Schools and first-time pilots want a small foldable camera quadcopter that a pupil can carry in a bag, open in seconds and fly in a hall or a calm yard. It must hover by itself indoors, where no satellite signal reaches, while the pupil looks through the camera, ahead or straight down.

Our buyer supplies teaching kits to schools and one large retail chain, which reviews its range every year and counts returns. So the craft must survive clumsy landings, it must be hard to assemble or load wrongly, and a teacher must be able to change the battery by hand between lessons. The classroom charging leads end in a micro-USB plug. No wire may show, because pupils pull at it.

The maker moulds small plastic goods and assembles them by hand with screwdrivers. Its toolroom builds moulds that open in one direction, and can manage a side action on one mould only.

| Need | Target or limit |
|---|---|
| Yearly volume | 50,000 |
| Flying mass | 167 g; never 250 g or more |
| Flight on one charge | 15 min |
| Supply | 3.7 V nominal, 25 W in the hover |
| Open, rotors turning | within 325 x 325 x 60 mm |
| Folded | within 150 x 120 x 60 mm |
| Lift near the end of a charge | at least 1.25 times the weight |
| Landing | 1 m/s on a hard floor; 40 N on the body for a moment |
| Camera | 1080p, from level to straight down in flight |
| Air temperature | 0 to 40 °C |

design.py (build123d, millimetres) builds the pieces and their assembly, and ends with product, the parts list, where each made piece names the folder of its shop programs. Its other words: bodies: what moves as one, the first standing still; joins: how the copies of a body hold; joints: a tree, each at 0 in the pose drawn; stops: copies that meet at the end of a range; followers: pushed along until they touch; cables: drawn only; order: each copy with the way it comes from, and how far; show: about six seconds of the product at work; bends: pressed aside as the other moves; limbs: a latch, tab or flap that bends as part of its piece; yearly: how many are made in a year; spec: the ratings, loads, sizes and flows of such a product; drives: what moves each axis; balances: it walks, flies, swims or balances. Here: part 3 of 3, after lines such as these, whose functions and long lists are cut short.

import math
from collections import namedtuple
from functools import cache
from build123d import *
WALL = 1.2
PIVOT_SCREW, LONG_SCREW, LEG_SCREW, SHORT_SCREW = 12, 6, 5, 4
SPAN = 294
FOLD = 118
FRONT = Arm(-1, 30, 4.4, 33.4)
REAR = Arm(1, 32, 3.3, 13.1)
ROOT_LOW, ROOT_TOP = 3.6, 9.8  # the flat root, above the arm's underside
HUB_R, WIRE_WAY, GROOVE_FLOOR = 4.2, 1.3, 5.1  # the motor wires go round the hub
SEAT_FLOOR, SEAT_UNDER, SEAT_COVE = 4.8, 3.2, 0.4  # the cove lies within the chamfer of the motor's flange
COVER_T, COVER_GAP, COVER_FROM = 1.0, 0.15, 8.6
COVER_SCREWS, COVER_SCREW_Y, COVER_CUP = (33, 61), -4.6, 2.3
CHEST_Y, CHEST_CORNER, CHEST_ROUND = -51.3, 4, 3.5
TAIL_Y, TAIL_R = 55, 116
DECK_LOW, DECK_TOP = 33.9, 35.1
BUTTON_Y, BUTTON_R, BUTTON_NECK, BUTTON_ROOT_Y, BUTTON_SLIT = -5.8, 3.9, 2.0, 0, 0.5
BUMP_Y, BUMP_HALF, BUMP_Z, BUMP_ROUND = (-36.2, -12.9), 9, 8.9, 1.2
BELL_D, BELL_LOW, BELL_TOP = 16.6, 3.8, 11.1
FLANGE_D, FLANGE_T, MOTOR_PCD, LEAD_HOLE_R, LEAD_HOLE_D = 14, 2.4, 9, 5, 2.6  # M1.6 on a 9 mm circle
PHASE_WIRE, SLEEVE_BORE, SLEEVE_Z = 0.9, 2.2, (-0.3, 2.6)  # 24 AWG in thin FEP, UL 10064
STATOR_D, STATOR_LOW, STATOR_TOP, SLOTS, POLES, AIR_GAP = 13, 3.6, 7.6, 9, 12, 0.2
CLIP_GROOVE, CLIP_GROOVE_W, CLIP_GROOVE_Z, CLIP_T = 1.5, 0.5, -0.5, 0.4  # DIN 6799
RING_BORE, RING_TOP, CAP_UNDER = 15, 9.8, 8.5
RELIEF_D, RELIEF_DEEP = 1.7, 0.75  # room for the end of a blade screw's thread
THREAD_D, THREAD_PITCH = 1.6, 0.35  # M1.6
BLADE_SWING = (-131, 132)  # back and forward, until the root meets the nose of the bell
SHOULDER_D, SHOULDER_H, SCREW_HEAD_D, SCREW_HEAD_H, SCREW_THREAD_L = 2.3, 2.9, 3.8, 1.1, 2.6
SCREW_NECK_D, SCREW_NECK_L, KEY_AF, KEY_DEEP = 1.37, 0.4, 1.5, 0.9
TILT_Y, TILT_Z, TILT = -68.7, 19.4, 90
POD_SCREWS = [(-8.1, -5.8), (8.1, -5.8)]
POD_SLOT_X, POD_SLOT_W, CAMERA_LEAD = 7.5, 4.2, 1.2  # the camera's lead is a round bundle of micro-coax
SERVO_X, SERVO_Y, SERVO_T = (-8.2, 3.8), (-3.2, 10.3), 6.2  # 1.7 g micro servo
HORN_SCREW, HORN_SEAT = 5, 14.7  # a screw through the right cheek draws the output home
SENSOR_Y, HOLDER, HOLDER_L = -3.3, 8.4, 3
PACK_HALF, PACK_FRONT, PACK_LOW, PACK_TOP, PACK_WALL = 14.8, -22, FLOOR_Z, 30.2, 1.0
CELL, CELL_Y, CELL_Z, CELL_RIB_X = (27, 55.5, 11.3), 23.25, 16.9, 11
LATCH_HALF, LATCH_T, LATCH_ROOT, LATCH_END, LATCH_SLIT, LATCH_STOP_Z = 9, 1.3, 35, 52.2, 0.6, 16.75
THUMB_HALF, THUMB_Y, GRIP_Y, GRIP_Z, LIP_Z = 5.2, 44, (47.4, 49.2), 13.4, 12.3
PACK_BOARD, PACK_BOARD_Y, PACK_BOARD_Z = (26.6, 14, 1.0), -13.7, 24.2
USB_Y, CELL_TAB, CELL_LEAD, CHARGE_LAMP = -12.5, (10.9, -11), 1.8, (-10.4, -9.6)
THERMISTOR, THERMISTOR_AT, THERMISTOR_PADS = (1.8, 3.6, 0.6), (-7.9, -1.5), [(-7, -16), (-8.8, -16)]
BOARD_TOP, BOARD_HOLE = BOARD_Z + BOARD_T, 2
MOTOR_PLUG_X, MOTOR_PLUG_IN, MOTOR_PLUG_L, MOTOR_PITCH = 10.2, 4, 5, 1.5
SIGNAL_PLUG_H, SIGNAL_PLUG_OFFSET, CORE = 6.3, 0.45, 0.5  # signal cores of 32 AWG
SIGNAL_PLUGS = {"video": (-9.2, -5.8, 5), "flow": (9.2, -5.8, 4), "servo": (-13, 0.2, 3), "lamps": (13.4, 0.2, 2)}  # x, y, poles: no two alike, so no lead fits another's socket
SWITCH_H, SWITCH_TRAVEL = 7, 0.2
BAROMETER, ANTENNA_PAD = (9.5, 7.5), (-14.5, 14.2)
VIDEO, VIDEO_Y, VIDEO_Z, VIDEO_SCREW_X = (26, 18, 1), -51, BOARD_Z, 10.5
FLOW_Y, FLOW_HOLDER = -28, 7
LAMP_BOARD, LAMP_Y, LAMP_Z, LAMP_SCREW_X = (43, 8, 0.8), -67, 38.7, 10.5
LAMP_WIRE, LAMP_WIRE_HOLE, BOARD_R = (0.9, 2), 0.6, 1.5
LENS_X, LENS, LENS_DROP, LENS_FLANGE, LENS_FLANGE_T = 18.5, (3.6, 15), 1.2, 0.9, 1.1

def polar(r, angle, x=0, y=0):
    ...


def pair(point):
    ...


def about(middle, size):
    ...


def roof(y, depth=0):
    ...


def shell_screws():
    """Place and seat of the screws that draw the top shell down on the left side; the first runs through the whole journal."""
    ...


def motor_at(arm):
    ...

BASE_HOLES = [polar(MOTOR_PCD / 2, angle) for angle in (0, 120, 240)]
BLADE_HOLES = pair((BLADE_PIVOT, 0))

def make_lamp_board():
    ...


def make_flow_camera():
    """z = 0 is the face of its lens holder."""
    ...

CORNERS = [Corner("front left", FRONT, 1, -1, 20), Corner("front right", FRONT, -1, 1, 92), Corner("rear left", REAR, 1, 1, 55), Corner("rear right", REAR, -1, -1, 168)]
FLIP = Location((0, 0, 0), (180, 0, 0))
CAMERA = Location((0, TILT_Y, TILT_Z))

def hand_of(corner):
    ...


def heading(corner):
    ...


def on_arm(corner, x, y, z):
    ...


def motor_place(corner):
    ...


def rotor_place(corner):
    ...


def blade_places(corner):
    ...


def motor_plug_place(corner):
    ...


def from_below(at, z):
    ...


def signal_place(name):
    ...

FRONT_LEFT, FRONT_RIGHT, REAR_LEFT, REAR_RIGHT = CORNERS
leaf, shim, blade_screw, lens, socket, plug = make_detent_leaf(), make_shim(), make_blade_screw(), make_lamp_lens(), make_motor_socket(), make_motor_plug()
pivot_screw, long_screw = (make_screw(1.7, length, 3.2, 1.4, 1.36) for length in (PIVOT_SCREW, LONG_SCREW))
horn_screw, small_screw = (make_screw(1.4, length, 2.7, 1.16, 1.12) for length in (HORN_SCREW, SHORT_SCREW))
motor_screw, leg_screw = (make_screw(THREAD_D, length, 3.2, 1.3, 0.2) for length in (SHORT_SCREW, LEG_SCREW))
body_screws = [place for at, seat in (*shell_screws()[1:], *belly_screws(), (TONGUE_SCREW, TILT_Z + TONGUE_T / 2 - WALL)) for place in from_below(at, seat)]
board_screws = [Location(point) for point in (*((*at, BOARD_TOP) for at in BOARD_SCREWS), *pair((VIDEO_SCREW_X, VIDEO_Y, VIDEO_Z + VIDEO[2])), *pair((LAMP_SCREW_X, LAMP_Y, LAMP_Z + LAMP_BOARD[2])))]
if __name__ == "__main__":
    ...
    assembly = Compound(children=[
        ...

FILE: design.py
        Location((0, FLOW_Y, BUMP_Z + WALL)) * make_flow_camera(),  # Flow camera
        Location((0, LAMP_Y, LAMP_Z)) * make_lamp_board(),  # Lamp board
        *[Location(at) * lens for at in pair((LENS_X, LAMP_Y, DECK_TOP))],  # Lamp lens
        *[place * pivot_screw for place in from_below(*shell_screws()[0])],  # Pivot screw
        *[place * long_screw for place in body_screws],  # Body screw
        *[place * small_screw for place in board_screws],  # Board screw
        *[on_arm(c, x, COVER_SCREW_Y, COVER_CUP) * FLIP * small_screw for c in CORNERS for x in COVER_SCREWS],  # Cover screw
        *[CAMERA * Location((*at, -1)) * FLIP * small_screw for at in POD_SCREWS],  # Pod screw
        CAMERA * Location((-HORN_SEAT, 0, 0), (0, -90, 0)) * horn_screw,  # Horn screw
        *[motor_place(c) * Location((*at, SEAT_UNDER - SEAT_FLOOR)) * FLIP * motor_screw for c in (REAR_LEFT, REAR_RIGHT) for at in BASE_HOLES],  # Motor screw
        *[motor_place(c) * Location((*at, SEAT_UNDER - COVER_T - SEAT_FLOOR)) * FLIP * leg_screw for c in (FRONT_LEFT, FRONT_RIGHT) for at in BASE_HOLES],  # Leg screw
    ])


# ================================================================ The product
def copies(name, first, count=1):
    return [f"{name}-{first + k}" for k in range(count)]


def xyz(place):
    return [round(v, 3) for v in place.position]


def made(name, material, finish, **more):
    return {name: {"folder": name.lower().replace(" ", "_"), "material": material, "finish": finish, **more}}


def bought(name, what, finish, material, grams, **more):
    return {name: {"bought": what, "finish": finish, "material": material, "grams": grams, **more}}


def thread(male, at, z0, z1):
    return {"male": male, "d": THREAD_D, "pitch": THREAD_PITCH, "from": [*at, z0], "to": [*at, z1]}


BLACK = "#17181a plastic"
STATOR = "wound stator 1304 for a brushless motor, 9 slots, 5000 rpm/V, 3.7 V 15 W"
BEARING = "flanged ball bearing MF52ZZ, 2 x 5 x 2.5"
SERVO = "micro servo 1.7 g, 3.7 V 0.5 W, coreless motor, 220:1 spur gears, potentiometer"
SWITCH = "tactile switch TL3305CF260, 4.5 x 4.5 x 7, 2.6 N, 12 V 50 mA"
pieces = {}
for name in ("Frame", "Top shell", "Belly cover", "Camera yoke", "Upper pod half", "Lower pod half", "Battery case", "Battery lid",
             *(f"{c.name.capitalize()} arm{end}" for c in CORNERS for end in ("", " cover"))):
    pieces |= made(name, "PC-ABS", BLACK)
for piece in (
    made("Clockwise blade", "PA6", "#2b2c30 plastic"), made("Anticlockwise blade", "PA6", "#2b2c30 plastic"), made("Lamp lens", "PC", "clear"),
    made("Detent leaf", "stainless spring steel 301", "blackened steel", flexible=True),
    made("Motor base", "aluminium 6061-T6", "aluminium", threads=[thread(False, at, 0, FLANGE_T) for at in BASE_HOLES]),
    made("Bell cap", "aluminium 6061-T6", "aluminium", threads=[thread(False, at, BELL_TOP - RELIEF_DEEP, CAP_UNDER) for at in BLADE_HOLES]),
    made("Flux ring", "free-cutting steel 11SMnPb30", "chrome"), made("Motor shaft", "stainless steel 420", "stainless steel"),
    made("Blade screw", "cold-heading steel C10C", "nickel", threads=[thread(True, (0, 0), -SCREW_NECK_L, -SCREW_THREAD_L)]),
    *(made(name, "foam", "dark grey foam") for name in ("Cell foam", "Cell pad", "Barometer ring", "Barometer foam")),
    made("Flight board", "FR4", "green"), made("Battery board", "FR4", "green"), made("Lamp board", "FR4", "green"),
    bought("Stator stack", STATOR, "dark grey paint", "electrical steel", 1.7), bought("Stator winding", STATOR, "copper", "copper", 1.1),
    bought("Magnet ring", "NdFeB ring magnet, 12 poles, 15 x 13.4 x 4", "nickel", "NdFeB", 0.95),
    bought("Bearing outer ring", BEARING, "steel", "steel", 0.17), bought("Bearing inner ring", BEARING, "steel", "steel", 0.06),
    bought("Lead sleeve", "insulating sleeve, silicone, 2.6 x 2.2 x 2.9", "black rubber", "silicone", 0.01),
    bought("Pivot shim", "shim washer 6.5 x 11 x 0.3, acetal", "white plastic", "acetal (POM)", 0.03),
    bought("Servo case", SERVO, "#2a4a9a plastic", "ABS", 1.6), bought("Servo output", SERVO, "white plastic", "acetal (POM)", 0.1),
    bought("Camera module", "camera module 1080p, M7 lens, 70 deg, 3.3 V 0.3 W, on a round micro-coax lead", "#0b0d14 plastic", "PC", 1.2),
    bought("Video module", "Wi-Fi video module 2.4 GHz, 3.7 V 1.2 W", "#1f5f8f plastic", "FR4", 2.6),
    bought("Flow camera", "optical-flow camera module, 3.0 V 0.1 W", "#0b0d14 plastic", "PC", 0.6),
    bought("Battery cell", "lithium polymer pouch cell 3.7 V 1600 mAh 20C, 11.3 x 27 x 55.5", "aluminium", "lithium polymer", 33),
    bought("Cell thermistor", "film thermistor NTC 100 k, B 4100, on two leads", "#b5651d plastic", "polyimide", 0.02),
    bought("Battery socket", "battery socket, 4 spring contacts at 2.54 mm, 10 A each", "black plastic", "PBT", 0.5),
    bought("Battery plug", "battery plug, right-angle, 4 blades at 2.54 mm, 10 A each", "black plastic", "PBT", 1.0),
    bought("Switch body", SWITCH, "steel", "PBT", 0.1), bought("Switch stem", SWITCH, "black plastic", "PBT", 0.02),
    bought("Motor socket", "socket Molex Pico-Lock 504050-0391, 3 poles, 3.5 A", "black plastic", "PA6", 0.12),
    bought("Motor plug", "plug Molex Pico-Lock 504051-0301, 3 poles, 3.5 A", "white plastic", "PA6", 0.08),
    *(bought(f"{name} connector", f"socket and plug JST SH for the {name.lower()} lead, {poles} poles, 1 A", "white plastic", "PA6", 0.08)
      for name, (_, _, poles) in zip(("Video", "Flow", "Servo", "Lamp"), SIGNAL_PLUGS.values())),
    {"Pivot screw": {"bought": f"TAPPING 1.7x{PIVOT_SCREW}"}, "Horn screw": {"bought": f"TAPPING 1.4x{HORN_SCREW}"},
     "Shaft clip": {"bought": f"DIN6799 {CLIP_GROOVE}"}, "Body screw": {"bought": f"TAPPING 1.7x{LONG_SCREW}"}, "Board screw": {"bought": f"TAPPING 1.4x{SHORT_SCREW}"},
     "Cover screw": {"bought": f"TAPPING 1.4x{SHORT_SCREW}"}, "Pod screw": {"bought": f"TAPPING 1.4x{SHORT_SCREW}"}, "Motor screw": {"bought": f"ISO7045 M1.6x{SHORT_SCREW}"},
     "Leg screw": {"bought": f"ISO7045 M1.6x{LEG_SCREW}"}},
):
    pieces |= piece


bodies = {"frame": ["Frame-1"], "pod": ["Upper pod half-1", "Lower pod half-1", "Servo case-1", "Camera module-1", *copies("Pod screw", 1, 2)], "switch stem": ["Switch stem-1"],
          "battery": ["Battery case-1", "Battery lid-1", "Battery cell-1", "Cell thermistor-1", "Cell foam-1", "Cell pad-1", "Battery board-1", "Battery socket-1"]}
joins = [["Battery lid-1", "Battery case-1", "weld"],  # ultrasonic; the bead that melts is left out
         ["Cell thermistor-1", "Battery cell-1", "glue"], ["Cell foam-1", "Battery lid-1", "glue"], ["Cell pad-1", "Battery case-1", "glue"], ["Battery socket-1", "Battery board-1", "solder"],
         # The ring is adhesive on both faces and stands round the barometer; the dry, open-cell pad on it keeps draught and light off the port.
         ["Barometer ring-1", "Flight board-1", "glue"], ["Barometer foam-1", "Barometer ring-1", "glue"],
         ["Flow camera-1", "Belly cover-1", "glue"], *([lens, "Frame-1", "glue"] for lens in copies("Lamp lens", 1, 2)),
         *([part, "Flight board-1", "solder"] for part in ("Battery plug-1", "Switch body-1", *copies("Motor socket", 1, 4), *(f"{n} connector-1" for n in ("Video", "Flow", "Servo", "Lamp"))))]
joints, stops, drives, bends, arm_steps, blade_steps, parked = [], [], [], [], [], [], {}
UP, DOWN = [0, 0, 1], [0, 0, -1]


def put(names, way, travel):
    return {"put": names if isinstance(names, list) else [names], "from": way, "travel": travel}


for k, c in enumerate(CORNERS):
    n, arm, rotor = k + 1, f"{c.name} arm", f"{c.name} rotor"
    beam, cover = f"{arm.capitalize()}-1", f"{arm.capitalize()} cover-1"
    outers, inners, blade_screws = (copies(name, 2 * k + 1, 2) for name in ("Bearing outer ring", "Bearing inner ring", "Blade screw"))
    blades = copies("Clockwise blade" if c.spin < 0 else "Anticlockwise blade", 1 if c.arm is FRONT else 3, 2)
    motor_screws, cover_screws = copies("Leg screw" if c.arm is FRONT else "Motor screw", 3 * (k % 2) + 1, 3), copies("Cover screw", 2 * k + 1, 2)
    base, stack, winding, cap, flux, magnets, shaft, clip, sleeve, leaf = (f"{name}-{n}" for name in (
        "Motor base", "Stator stack", "Stator winding", "Bell cap", "Flux ring", "Magnet ring", "Motor shaft", "Shaft clip", "Lead sleeve", "Detent leaf"))
    bodies[arm] = [beam, cover, base, stack, winding, sleeve, *outers, *motor_screws, *cover_screws]
    bodies[rotor] = [cap, flux, magnets, shaft, clip, *inners, *blade_screws]
    joins += [[stack, base, "glue"], [sleeve, base, "glue"], [flux, cap, "glue"], [magnets, flux, "glue"], [shaft, cap, "press"], [clip, shaft, "snap"], *([part, base, "press"] for part in outers)]
    joins.append([f"Motor plug-{n}", f"Motor socket-{n}", "press"])  # it latches, and comes out by hand
    joins += [*([screw, cap, "glue"] for screw in blade_screws), *([screw, base, "glue"] for screw in motor_screws)]  # thread-locking compound
    # Before an arm folds, its two blades are laid back along it, a little outward.
    parked[c.name] = {rotor: c.spin * (heading(c) + 90 + 15 * hand_of(c) - c.angle) % 360, f"{c.name} blade 1": 90 * c.spin, f"{c.name} blade 2": -90 * c.spin}
    joints.append({"name": f"{c.name} fold", "type": "hinge", "on": "frame", "moves": arm, "at": xyz(on_arm(c, 0, 0, ROOT_LOW)), "axis": [0, 0, hand_of(c)], "range": [0, FOLD],
                   "holds_by": [leaf, beam], "lifted": True, "after": dict(parked[c.name])})
    joints.append({"name": rotor, "type": "hinge", "on": arm, "moves": rotor, "at": xyz(rotor_place(c) * Location((0, 0, STATOR_LOW))), "axis": [0, 0, c.spin]})
    for i, (name, place) in enumerate(zip(blades, blade_places(c))):
        bodies[f"{c.name} blade {i + 1}"] = [name]
        # A blade hangs free on its screw, and the spin flings it straight.
        joints.append({"name": f"{c.name} blade {i + 1}", "type": "hinge", "on": rotor, "moves": f"{c.name} blade {i + 1}", "at": xyz(place), "axis": [0, 0, c.spin], "range": list(BLADE_SWING), "holds_by": "load"})
        stops += [{"joint": f"{c.name} blade {i + 1}", "at": end, "between": [name, cap]} for end in BLADE_SWING]
    stops += [{"joint": f"{c.name} fold", "at": end, "between": [beam, "Frame-1"]} for end in (0, FOLD)]
    bends.append([leaf, beam])
    # 1.9 mN m/A and 0.22 ohm: 4.2 mN m and 2.4 A hover the craft at 8,700 rpm; the drive limits the current to 4.2 A. With the losses of bridge,
    # leads, protection and cell, full throttle gives 1.8 times the weight on a full cell, 1.5 times at 3.7 V and 1.4 times at 3.5 V, where the craft lands.
    drives.append({"joint": rotor, "by": [stack, magnets], "rated": 0.005, "peak": 0.0077, "speed": 70000})
    closing = [put(motor_screws, DOWN, 12), put(cover, DOWN, 14)]
    arm_steps += [  # Each bell is spun and balanced with a dab of compound, and each motor is run on its plugged lead, which is then laid into the arm.
        {"group": f"{c.name} bell", "steps": [put(cap, UP, 10), put(shaft, DOWN, 16), put(flux, DOWN, 4), put(magnets, DOWN, 7)]},
        {"group": f"{c.name} motor", "steps": [put(base, UP, 10), put(sleeve, DOWN, 5), put([outers[0], inners[0]], DOWN, 5), put([outers[1], inners[1]], UP, 5), put([stack, winding], UP, 7),
                                               put(f"@{c.name} bell", UP, 12), put(clip, [*polar(1, heading(c) + 180), 0], 10)]},
        {"group": arm, "steps": [put(beam, UP, 10), put(f"@{c.name} motor", UP, 10), *(closing[::-1] if c.arm is FRONT else closing), put(cover_screws, DOWN, 10)]}]
    blade_steps += [put(blades, UP, 8), put(blade_screws, UP, 8)]
for front, rear in zip(CORNERS[:2], CORNERS[2:]):  # the rear arm folds first, or the front leg would meet it
    next(j for j in joints if j["name"] == f"{front.name} fold")["after"].update({**parked[rear.name], f"{rear.name} fold": FOLD})

LATCH_OPEN, BUTTON_PRESSED = 4.8, round(math.degrees(SWITCH_TRAVEL / (BUTTON_ROOT_Y - BUTTON_Y)), 1)
joints += [
    {"name": "camera tilt", "type": "hinge", "on": "frame", "moves": "pod", "at": xyz(CAMERA), "axis": [1, 0, 0], "range": [0, TILT]},
    {"name": "battery slide", "type": "slide", "on": "frame", "moves": "battery", "at": [0, CELL_Y, CELL_Z], "axis": [0, 1, 0], "range": [0, TAIL_Y - PACK_FRONT + 2], "comes_out": True,
     "after": {"latch": LATCH_OPEN}, "holds_by": ["Battery case-1", "Belly cover-1"], "lifted": True},
    {"name": "switch", "type": "slide", "on": "frame", "moves": "switch stem", "at": [0, BUTTON_Y, BOARD_TOP + 2], "axis": DOWN, "range": [0, SWITCH_TRAVEL]}]
stops += [{"joint": "battery slide", "at": 0, "between": ["Battery case-1", "Frame-1"]}, {"joint": "latch", "at": LATCH_OPEN, "between": ["latch", "Battery lid-1"]},
          *({"joint": "switch", "at": end, "between": ["Switch stem-1", "Switch body-1"]} for end in (0, SWITCH_TRAVEL))]
drives.append({"joint": "camera tilt", "by": ["Servo case-1", "Servo output-1"], "rated": 0.008, "peak": 0.015, "speed": 90})
limbs = [{"name": "latch", "of": "Battery case-1", "box": [[-LATCH_HALF - 0.2, LATCH_ROOT, LIP_Z - 0.5], [LATCH_HALF + 0.2, LATCH_END + 0.2, PACK_LOW + LATCH_T + 0.2]],
          "at": [0, LATCH_ROOT, PACK_LOW + LATCH_T / 2], "axis": [1, 0, 0], "range": [0, LATCH_OPEN]},
         # Only the round tongue bends; the box also takes in corners of the shell, which stay still
         {"name": "power button", "of": "Top shell-1", "box": [[-BUTTON_R - 0.1, BUTTON_Y - BUTTON_R - 0.1, BOARD_TOP + SWITCH_H - 0.5], [BUTTON_R + 0.1, BUTTON_ROOT_Y, 54]],
          "at": [0, BUTTON_ROOT_Y, round(roof(BUTTON_ROOT_Y) - WALL / 2, 1)], "axis": [1, 0, 0], "range": [0, BUTTON_PRESSED]}]


def cable(d, colour, *runs):
    """runs: (body, points) in turn; at each point the cable heads from the point before to the point after."""
    points = [(body, Vector(p)) for body, some in runs for p in some]
    through = []
    for i, (body, p) in enumerate(points):
        way = (points[min(i + 1, len(points) - 1)][1] - p).normalized() if i < len(points) - 1 else Vector()
        way += (p - points[i - 1][1]).normalized() if i else Vector()
        through.append([body, [round(v, 2) for v in p], [round(v, 3) for v in way.normalized()]])
    return {"d": d, "finish": f"{colour} rubber", "through": through}


def phase_wire(c, k, colour):
    """Down from the winding, along the beam, round the hub, up out of the groove, and in a slack loop to the plug; k is -1, 0 or 1.
    The fold draws up to 8 mm from the loop in front and 3 mm at the rear, and leaves 8 mm of slack in each."""
    x, y = motor_at(c.arm)
    u, v = polar(0.58 * PHASE_WIRE, 120 * k, x - LEAD_HOLE_R, y)
    step = k * (PHASE_WIRE + 0.03)
    z, r, plug = 6.55 + step, HUB_R + WIRE_WAY / 2, motor_plug_place(c).position
    beside = lambda rows: [Vector(row[:3]) + Vector(row[3:]) * k for row in rows]  # the middle wire's point, and the step to its neighbour
    in_arm = [(u, v, SEAT_FLOOR + STATOR_LOW - 0.7), (u, v, 5.2), *beside([(u - 1.2, v + 0.1, 2.6, 0.3, 0.3, 0.3), (68.5, y + 0.8, 1.55, 0.6, 0.9, 0.05), (64.2, -1.3, 2.7, 0.5, 0.8, -0.5)]),
              (58, step - 1.3, 5.6), (45, step / 2 - 1.5, z), (33, -1.8, z), (22, -2.4, z), (10, -4.2, z), (3, -r, z), (*polar(r, 265), z), (*polar(r, 240), z),
              (*polar(r, 213 + 4 * k), 7.2 + 0.9 * k), (*polar(r, 183 + 12 * k), 9.2 + 0.3 * k)]
    if c.arm is FRONT:
        loop = [(19.4, -34, 46.1, -0.8, -0.3, -0.6), (16.5, -34, 49.6, -0.4, -0.8, -0.5), (11.8, -36.4, 48.7, 0.6, -0.8, -0.3), (10.3, -38.6, 45, 1, -0.1, 0), (10.2, -36.6, 41.3, 1, 0, 0.1)]
    else:
        loop = [(20.5, 32.6, 25.5, -0.6, 0.6, -0.7), (18.4, 33.9, 28.9, 1.1, 0.3, -1.3), (15.6, 37.2, 31.6, -0.6, 0.8, -0.5), (15.4, 39.6, 34.1, -0.8, 0.9, 0.3), (14.8, 42.3, 38.4, -0.9, 0.7, 0.2),
                (12.2, 41.1, 41.1, -1.5, 0.7, 0.4)]
    in_body = [*beside(loop), *(Vector(MOTOR_PLUG_X - c.arm.way * MOTOR_PITCH * k, plug.Y + c.arm.way * (MOTOR_PLUG_L + out), plug.Z + 1) for out in (3, 0))]
    return cable(PHASE_WIRE, colour, (f"{c.name} arm", [on_arm(c, *p).position for p in in_arm]), ("frame", [(c.side * p.X, p.Y, p.Z) for p in in_body]))


def lead(name, colours, start, *runs):
    """Cores side by side, which come from the nose and drop into an upright plug; start is the step from core to core at the far end."""
    (x, y, _), poles = signal_place(name).position, SIGNAL_PLUGS[name][2]
    top, cores = BOARD_TOP + SIGNAL_PLUG_H, []
    for pole, colour in enumerate(colours):
        k = pole - (poles - 1) / 2
        core = [(body, [Vector(p) + Vector(CORE * k, 0, 0) for p in points]) for body, points in runs]
        core[0][1][0] += (Vector(start) - Vector(CORE, 0, 0)) * k
        drop = [(x + CORE * k, y - 7, top + 2.6), (x + 0.7 * k, y - 3, top + 3.6), (x + k, y - 0.3, top + 1.6), (x + k, y, top)]
        cores.append(cable(CORE, colour, *core, ("frame", drop)))
    return cores


def in_pod(points):
    return "pod", [(CAMERA * Location(p)).position for p in points]


# Supply rails
# VBAT   cell, 3.0 to 4.2 V, 7.8 A hovering and 18 A at most. It passes the pack's protection, which opens at 20 A at the least, and the four-blade plug.
#        On the flight board it reaches only the main switch, the latch that the power button works, and the regulator.
# VSW    VBAT behind the main switch: four three-phase bridges with their controllers, which reach their motors by three wires each (a shunt with its amplifier holds each
#        to 4.2 A, 3.4 A rms in a wire, and stops a blocked rotor); and 0.7 A for the video module (video lead), tilt servo (servo lead) and nose lamps (lamp lead).
# +3V0   regulator, enabled by VSW, 0.1 A: controller, gyroscope, barometer, radio, flow camera (flow lead). The video module feeds the camera by its micro-coax lead.
# Each press of the power button closes or opens the main switch, without firmware: it cuts the drives.
cables = [phase_wire(c, k, colour) for c in CORNERS for k, colour in ((-1, "red"), (0, "yellow"), (1, "black"))] + [
    cable(CAMERA_LEAD, "black", in_pod([(4.7, SENSOR_Y, 2), (6.2, -1.3, 2), (POD_SLOT_X + 0.5, 1.2, 2)]),
          ("frame", [(POD_SLOT_X + 1.4, TILT_Y + 7, TILT_Z + 1.3), (POD_SLOT_X + 1, TILT_Y + 13, TILT_Z + 2.2), (POD_SLOT_X + 1, CHEST_Y + 3, TILT_Z + 2.9), (8.1, -41.8, 25.8), (6.9, -39.4, 32.1), (6, -39, 36.3),
                     (5.7, -39.8, 38.2), (5.5, VIDEO_Y + 8.8, VIDEO_Z + 1.8)])),
    *lead("servo", ("orange", "red", "brown"), (0, -CORE, 0), in_pod([(SERVO_X[1], 1.2, 0), (5.9, 2.7, 0.1), (POD_SLOT_X - 0.9, 5, 0.5)]),
          ("frame", [(POD_SLOT_X - 0.9, TILT_Y + 12, TILT_Z + 2.3), (POD_SLOT_X - 0.9, CHEST_Y + 2, TILT_Z + 2.6), (6.3, -43.5, 24), (3.2, -40.8, 29), (0, -40.2, 36), (-2, -36, 42.5), (-5.5, -28, 46.8), (-11.5, -18, 48)])),
    *lead("flow", ("red", "black", "white", "yellow"), (CORE, 0, 0), ("frame", [(0, FLOW_Y - 3.7, BUMP_Z + WALL + 5.2), (0, FLOW_Y - 4, 20), (-3, -33, 27), (1, -32.3, 34), (3, -30.5, 41), (5, -25, 45), (7.5, -19, 46.8)])),
    *lead("video", ("black", "yellow", "white", "black", "red"), (1, 0, 0), ("frame", [(-6.7, VIDEO_Y + 8.8, VIDEO_Z + 2), (-6.3, -39, 40.8), (-5.8, -31, 42.3), (-7.8, -21, 45.3)])),
    *lead("lamps", ("red", "black"), (2 * LAMP_WIRE[0], 0, 0), ("frame", [(0, LAMP_Y + LAMP_WIRE[1], LAMP_Z + LAMP_BOARD[2]), (0.2, LAMP_Y + 2.8, 42), (1, -60.5, 44), (3, -45, 45.5), (7, -30, 48.4), (12, -18, 48.4)])),
    cable(0.6, "grey", ("frame", [(*ANTENNA_PAD, BOARD_TOP), (ANTENNA_PAD[0], ANTENNA_PAD[1] + 0.6, 42), (ANTENNA_PAD[0] + 1, ANTENNA_PAD[1] + 4, 44), (-9, 40, 44)])),  # control antenna
    cable(0.6, "grey", ("frame", [(-9, VIDEO_Y - 7, VIDEO_Z + VIDEO[2]), (-9, VIDEO_Y - 7.6, 41.5), (-8.4, -57.5, 45.5), (-5, -52, 48.5), (-1, -34, 50.3)])),  # video antenna
    *(cable(0.3, "black", ("battery", [((x + THERMISTOR_AT[0]) / 2, THERMISTOR_AT[1] - THERMISTOR[1] / 2, CELL_Z + CELL[2] + 0.3), (x, -8, 28.3), (x, y + 2, 27.6), (x, y + 0.4, 26.4), (x, y, PACK_BOARD_Z + PACK_BOARD[2])]))
      for x, y in THERMISTOR_PADS),
    *(cable(CELL_LEAD, colour, ("battery", [(x, y, PACK_BOARD_Z - CELL_LEAD / 2) for y in (CELL_Y - CELL[1] / 2, CELL_TAB[1])])) for x, colour in zip(about(0, 2 * CELL_TAB[0]), ("black", "red")))]  # 20 AWG, lap-soldered

order = [
    *arm_steps,
    {"group": "electronics", "steps": [put("Flight board-1", UP, 10), put("Battery plug-1", DOWN, 6), put(["Switch body-1", "Switch stem-1"], UP, 10),
                                       put([*copies("Motor socket", 1, 4), *(f"{n} connector-1" for n in ("Video", "Flow", "Servo", "Lamp"))], UP, 10), put("Barometer ring-1", UP, 10), put("Barometer foam-1", UP, 10)]},
    {"group": "camera", "steps": [put("Camera yoke-1", UP, 10), put(["Servo case-1", "Servo output-1"], UP, 14), put("Horn screw-1", [-1, 0, 0], 10), put("Lower pod half-1", DOWN, 16),
                                  put("Camera module-1", UP, 16), put("Upper pod half-1", UP, 16), put(copies("Pod screw", 1, 2), DOWN, 16)]},
    {"group": "belly", "steps": [put("Belly cover-1", UP, 10), put("Flow camera-1", UP, 10)]},
    {"group": "lid", "steps": [put("Battery lid-1", UP, 10), put("Cell foam-1", DOWN, 6)]},
    {"group": "charger", "steps": [put("Battery board-1", UP, 10), put("Battery socket-1", UP, 6)]},
    {"group": "battery", "steps": [put("Battery case-1", UP, 10), put("Cell pad-1", UP, 14), put("Battery cell-1", UP, 16), put("@charger", UP, 8), put("Cell thermistor-1", UP, 4), put("@lid", UP, 16)]},
    put("Frame-1", UP, 10), put(copies("Lamp lens", 1, 2), UP, 12), put(["Lamp board-1", "Video module-1"], UP, 12), put("@electronics", UP, 26), put(copies("Board screw", 1, 8), UP, 14),
    # The rear arms go in while the frame lies on its back; each shim is a light push fit on its journal.
    put(copies("Detent leaf", 3, 2), DOWN, 12), put(["@rear left arm"], DOWN, 12), put(["@rear right arm"], DOWN, 12), put(copies("Pivot shim", 3, 2), DOWN, 4),
    put("@camera", DOWN, 22), put(copies("Body screw", 9, 2), DOWN, 14), put("@belly", DOWN, 12), put(copies("Body screw", 5, 4), DOWN, 20),
    put(copies("Detent leaf", 1, 2) + copies("Pivot shim", 1, 2), UP, 12), put(["@front left arm"], UP, 14), put(["@front right arm"], UP, 14),
    # All leads are plugged in before the shell goes on.
    *({"put": [f"Motor plug-{k + 1}"], "path": [[0, 5 * c.arm.way, 0], [0, 0, 14]]} for k, c in enumerate(CORNERS)),
    put("Top shell-1", UP, 26), put(copies("Pivot screw", 1, 2) + copies("Body screw", 1, 4), DOWN, 36),
    *blade_steps, put("@battery", [0, 1, 0], 80)]

rotors = lambda turns: {f"{c.name} rotor": 360 * turns + parked[c.name][f"{c.name} rotor"] for c in CORNERS}
blades_at = lambda share: {name: share * angle for pose in parked.values() for name, angle in pose.items() if "blade" in name}
folds = lambda arm, angle: {f"{c.name} fold": angle for c in CORNERS if c.arm is arm}

product = {
    "name": "Folding camera quadcopter", "yearly": 50000, "pieces": pieces, "bodies": bodies, "joins": joins, "joints": joints, "stops": stops, "drives": drives, "bends": bends, "limbs": limbs,
    "followers": [{"joint": "switch", "between": ["Switch stem-1", "power button"], "toward": -1}],
    "balances": True, "cables": cables, "order": order,
    "show": [{"move": {"power button": BUTTON_PRESSED}, "seconds": 0.2}, {"move": {"power button": 0}, "light": True, "seconds": 0.2},
             {"move": {**rotors(3), "camera tilt": TILT}, "seconds": 1.5, "steady": True}, {"move": {**rotors(6), "camera tilt": 0}, "seconds": 1.2, "steady": True},
             {"move": blades_at(1), "seconds": 0.5}, {"move": folds(REAR, FOLD), "seconds": 0.7}, {"move": folds(FRONT, FOLD), "seconds": 0.7},
             {"move": folds(FRONT, 0), "seconds": 0.6}, {"move": folds(REAR, 0), "seconds": 0.6}, {"move": blades_at(0), "seconds": 0.4}],
    "spec": {"loads": [{"on": "Frame-1", "newtons": 40, "way": DOWN, "at": [0, 0, DECK_TOP]}],  # for a moment, in a landing at 1 m/s
             "size": [SPAN, 263, 54], "grams": 167, "volts": 3.7, "watts": 25, "run_hours": 0.25},
}
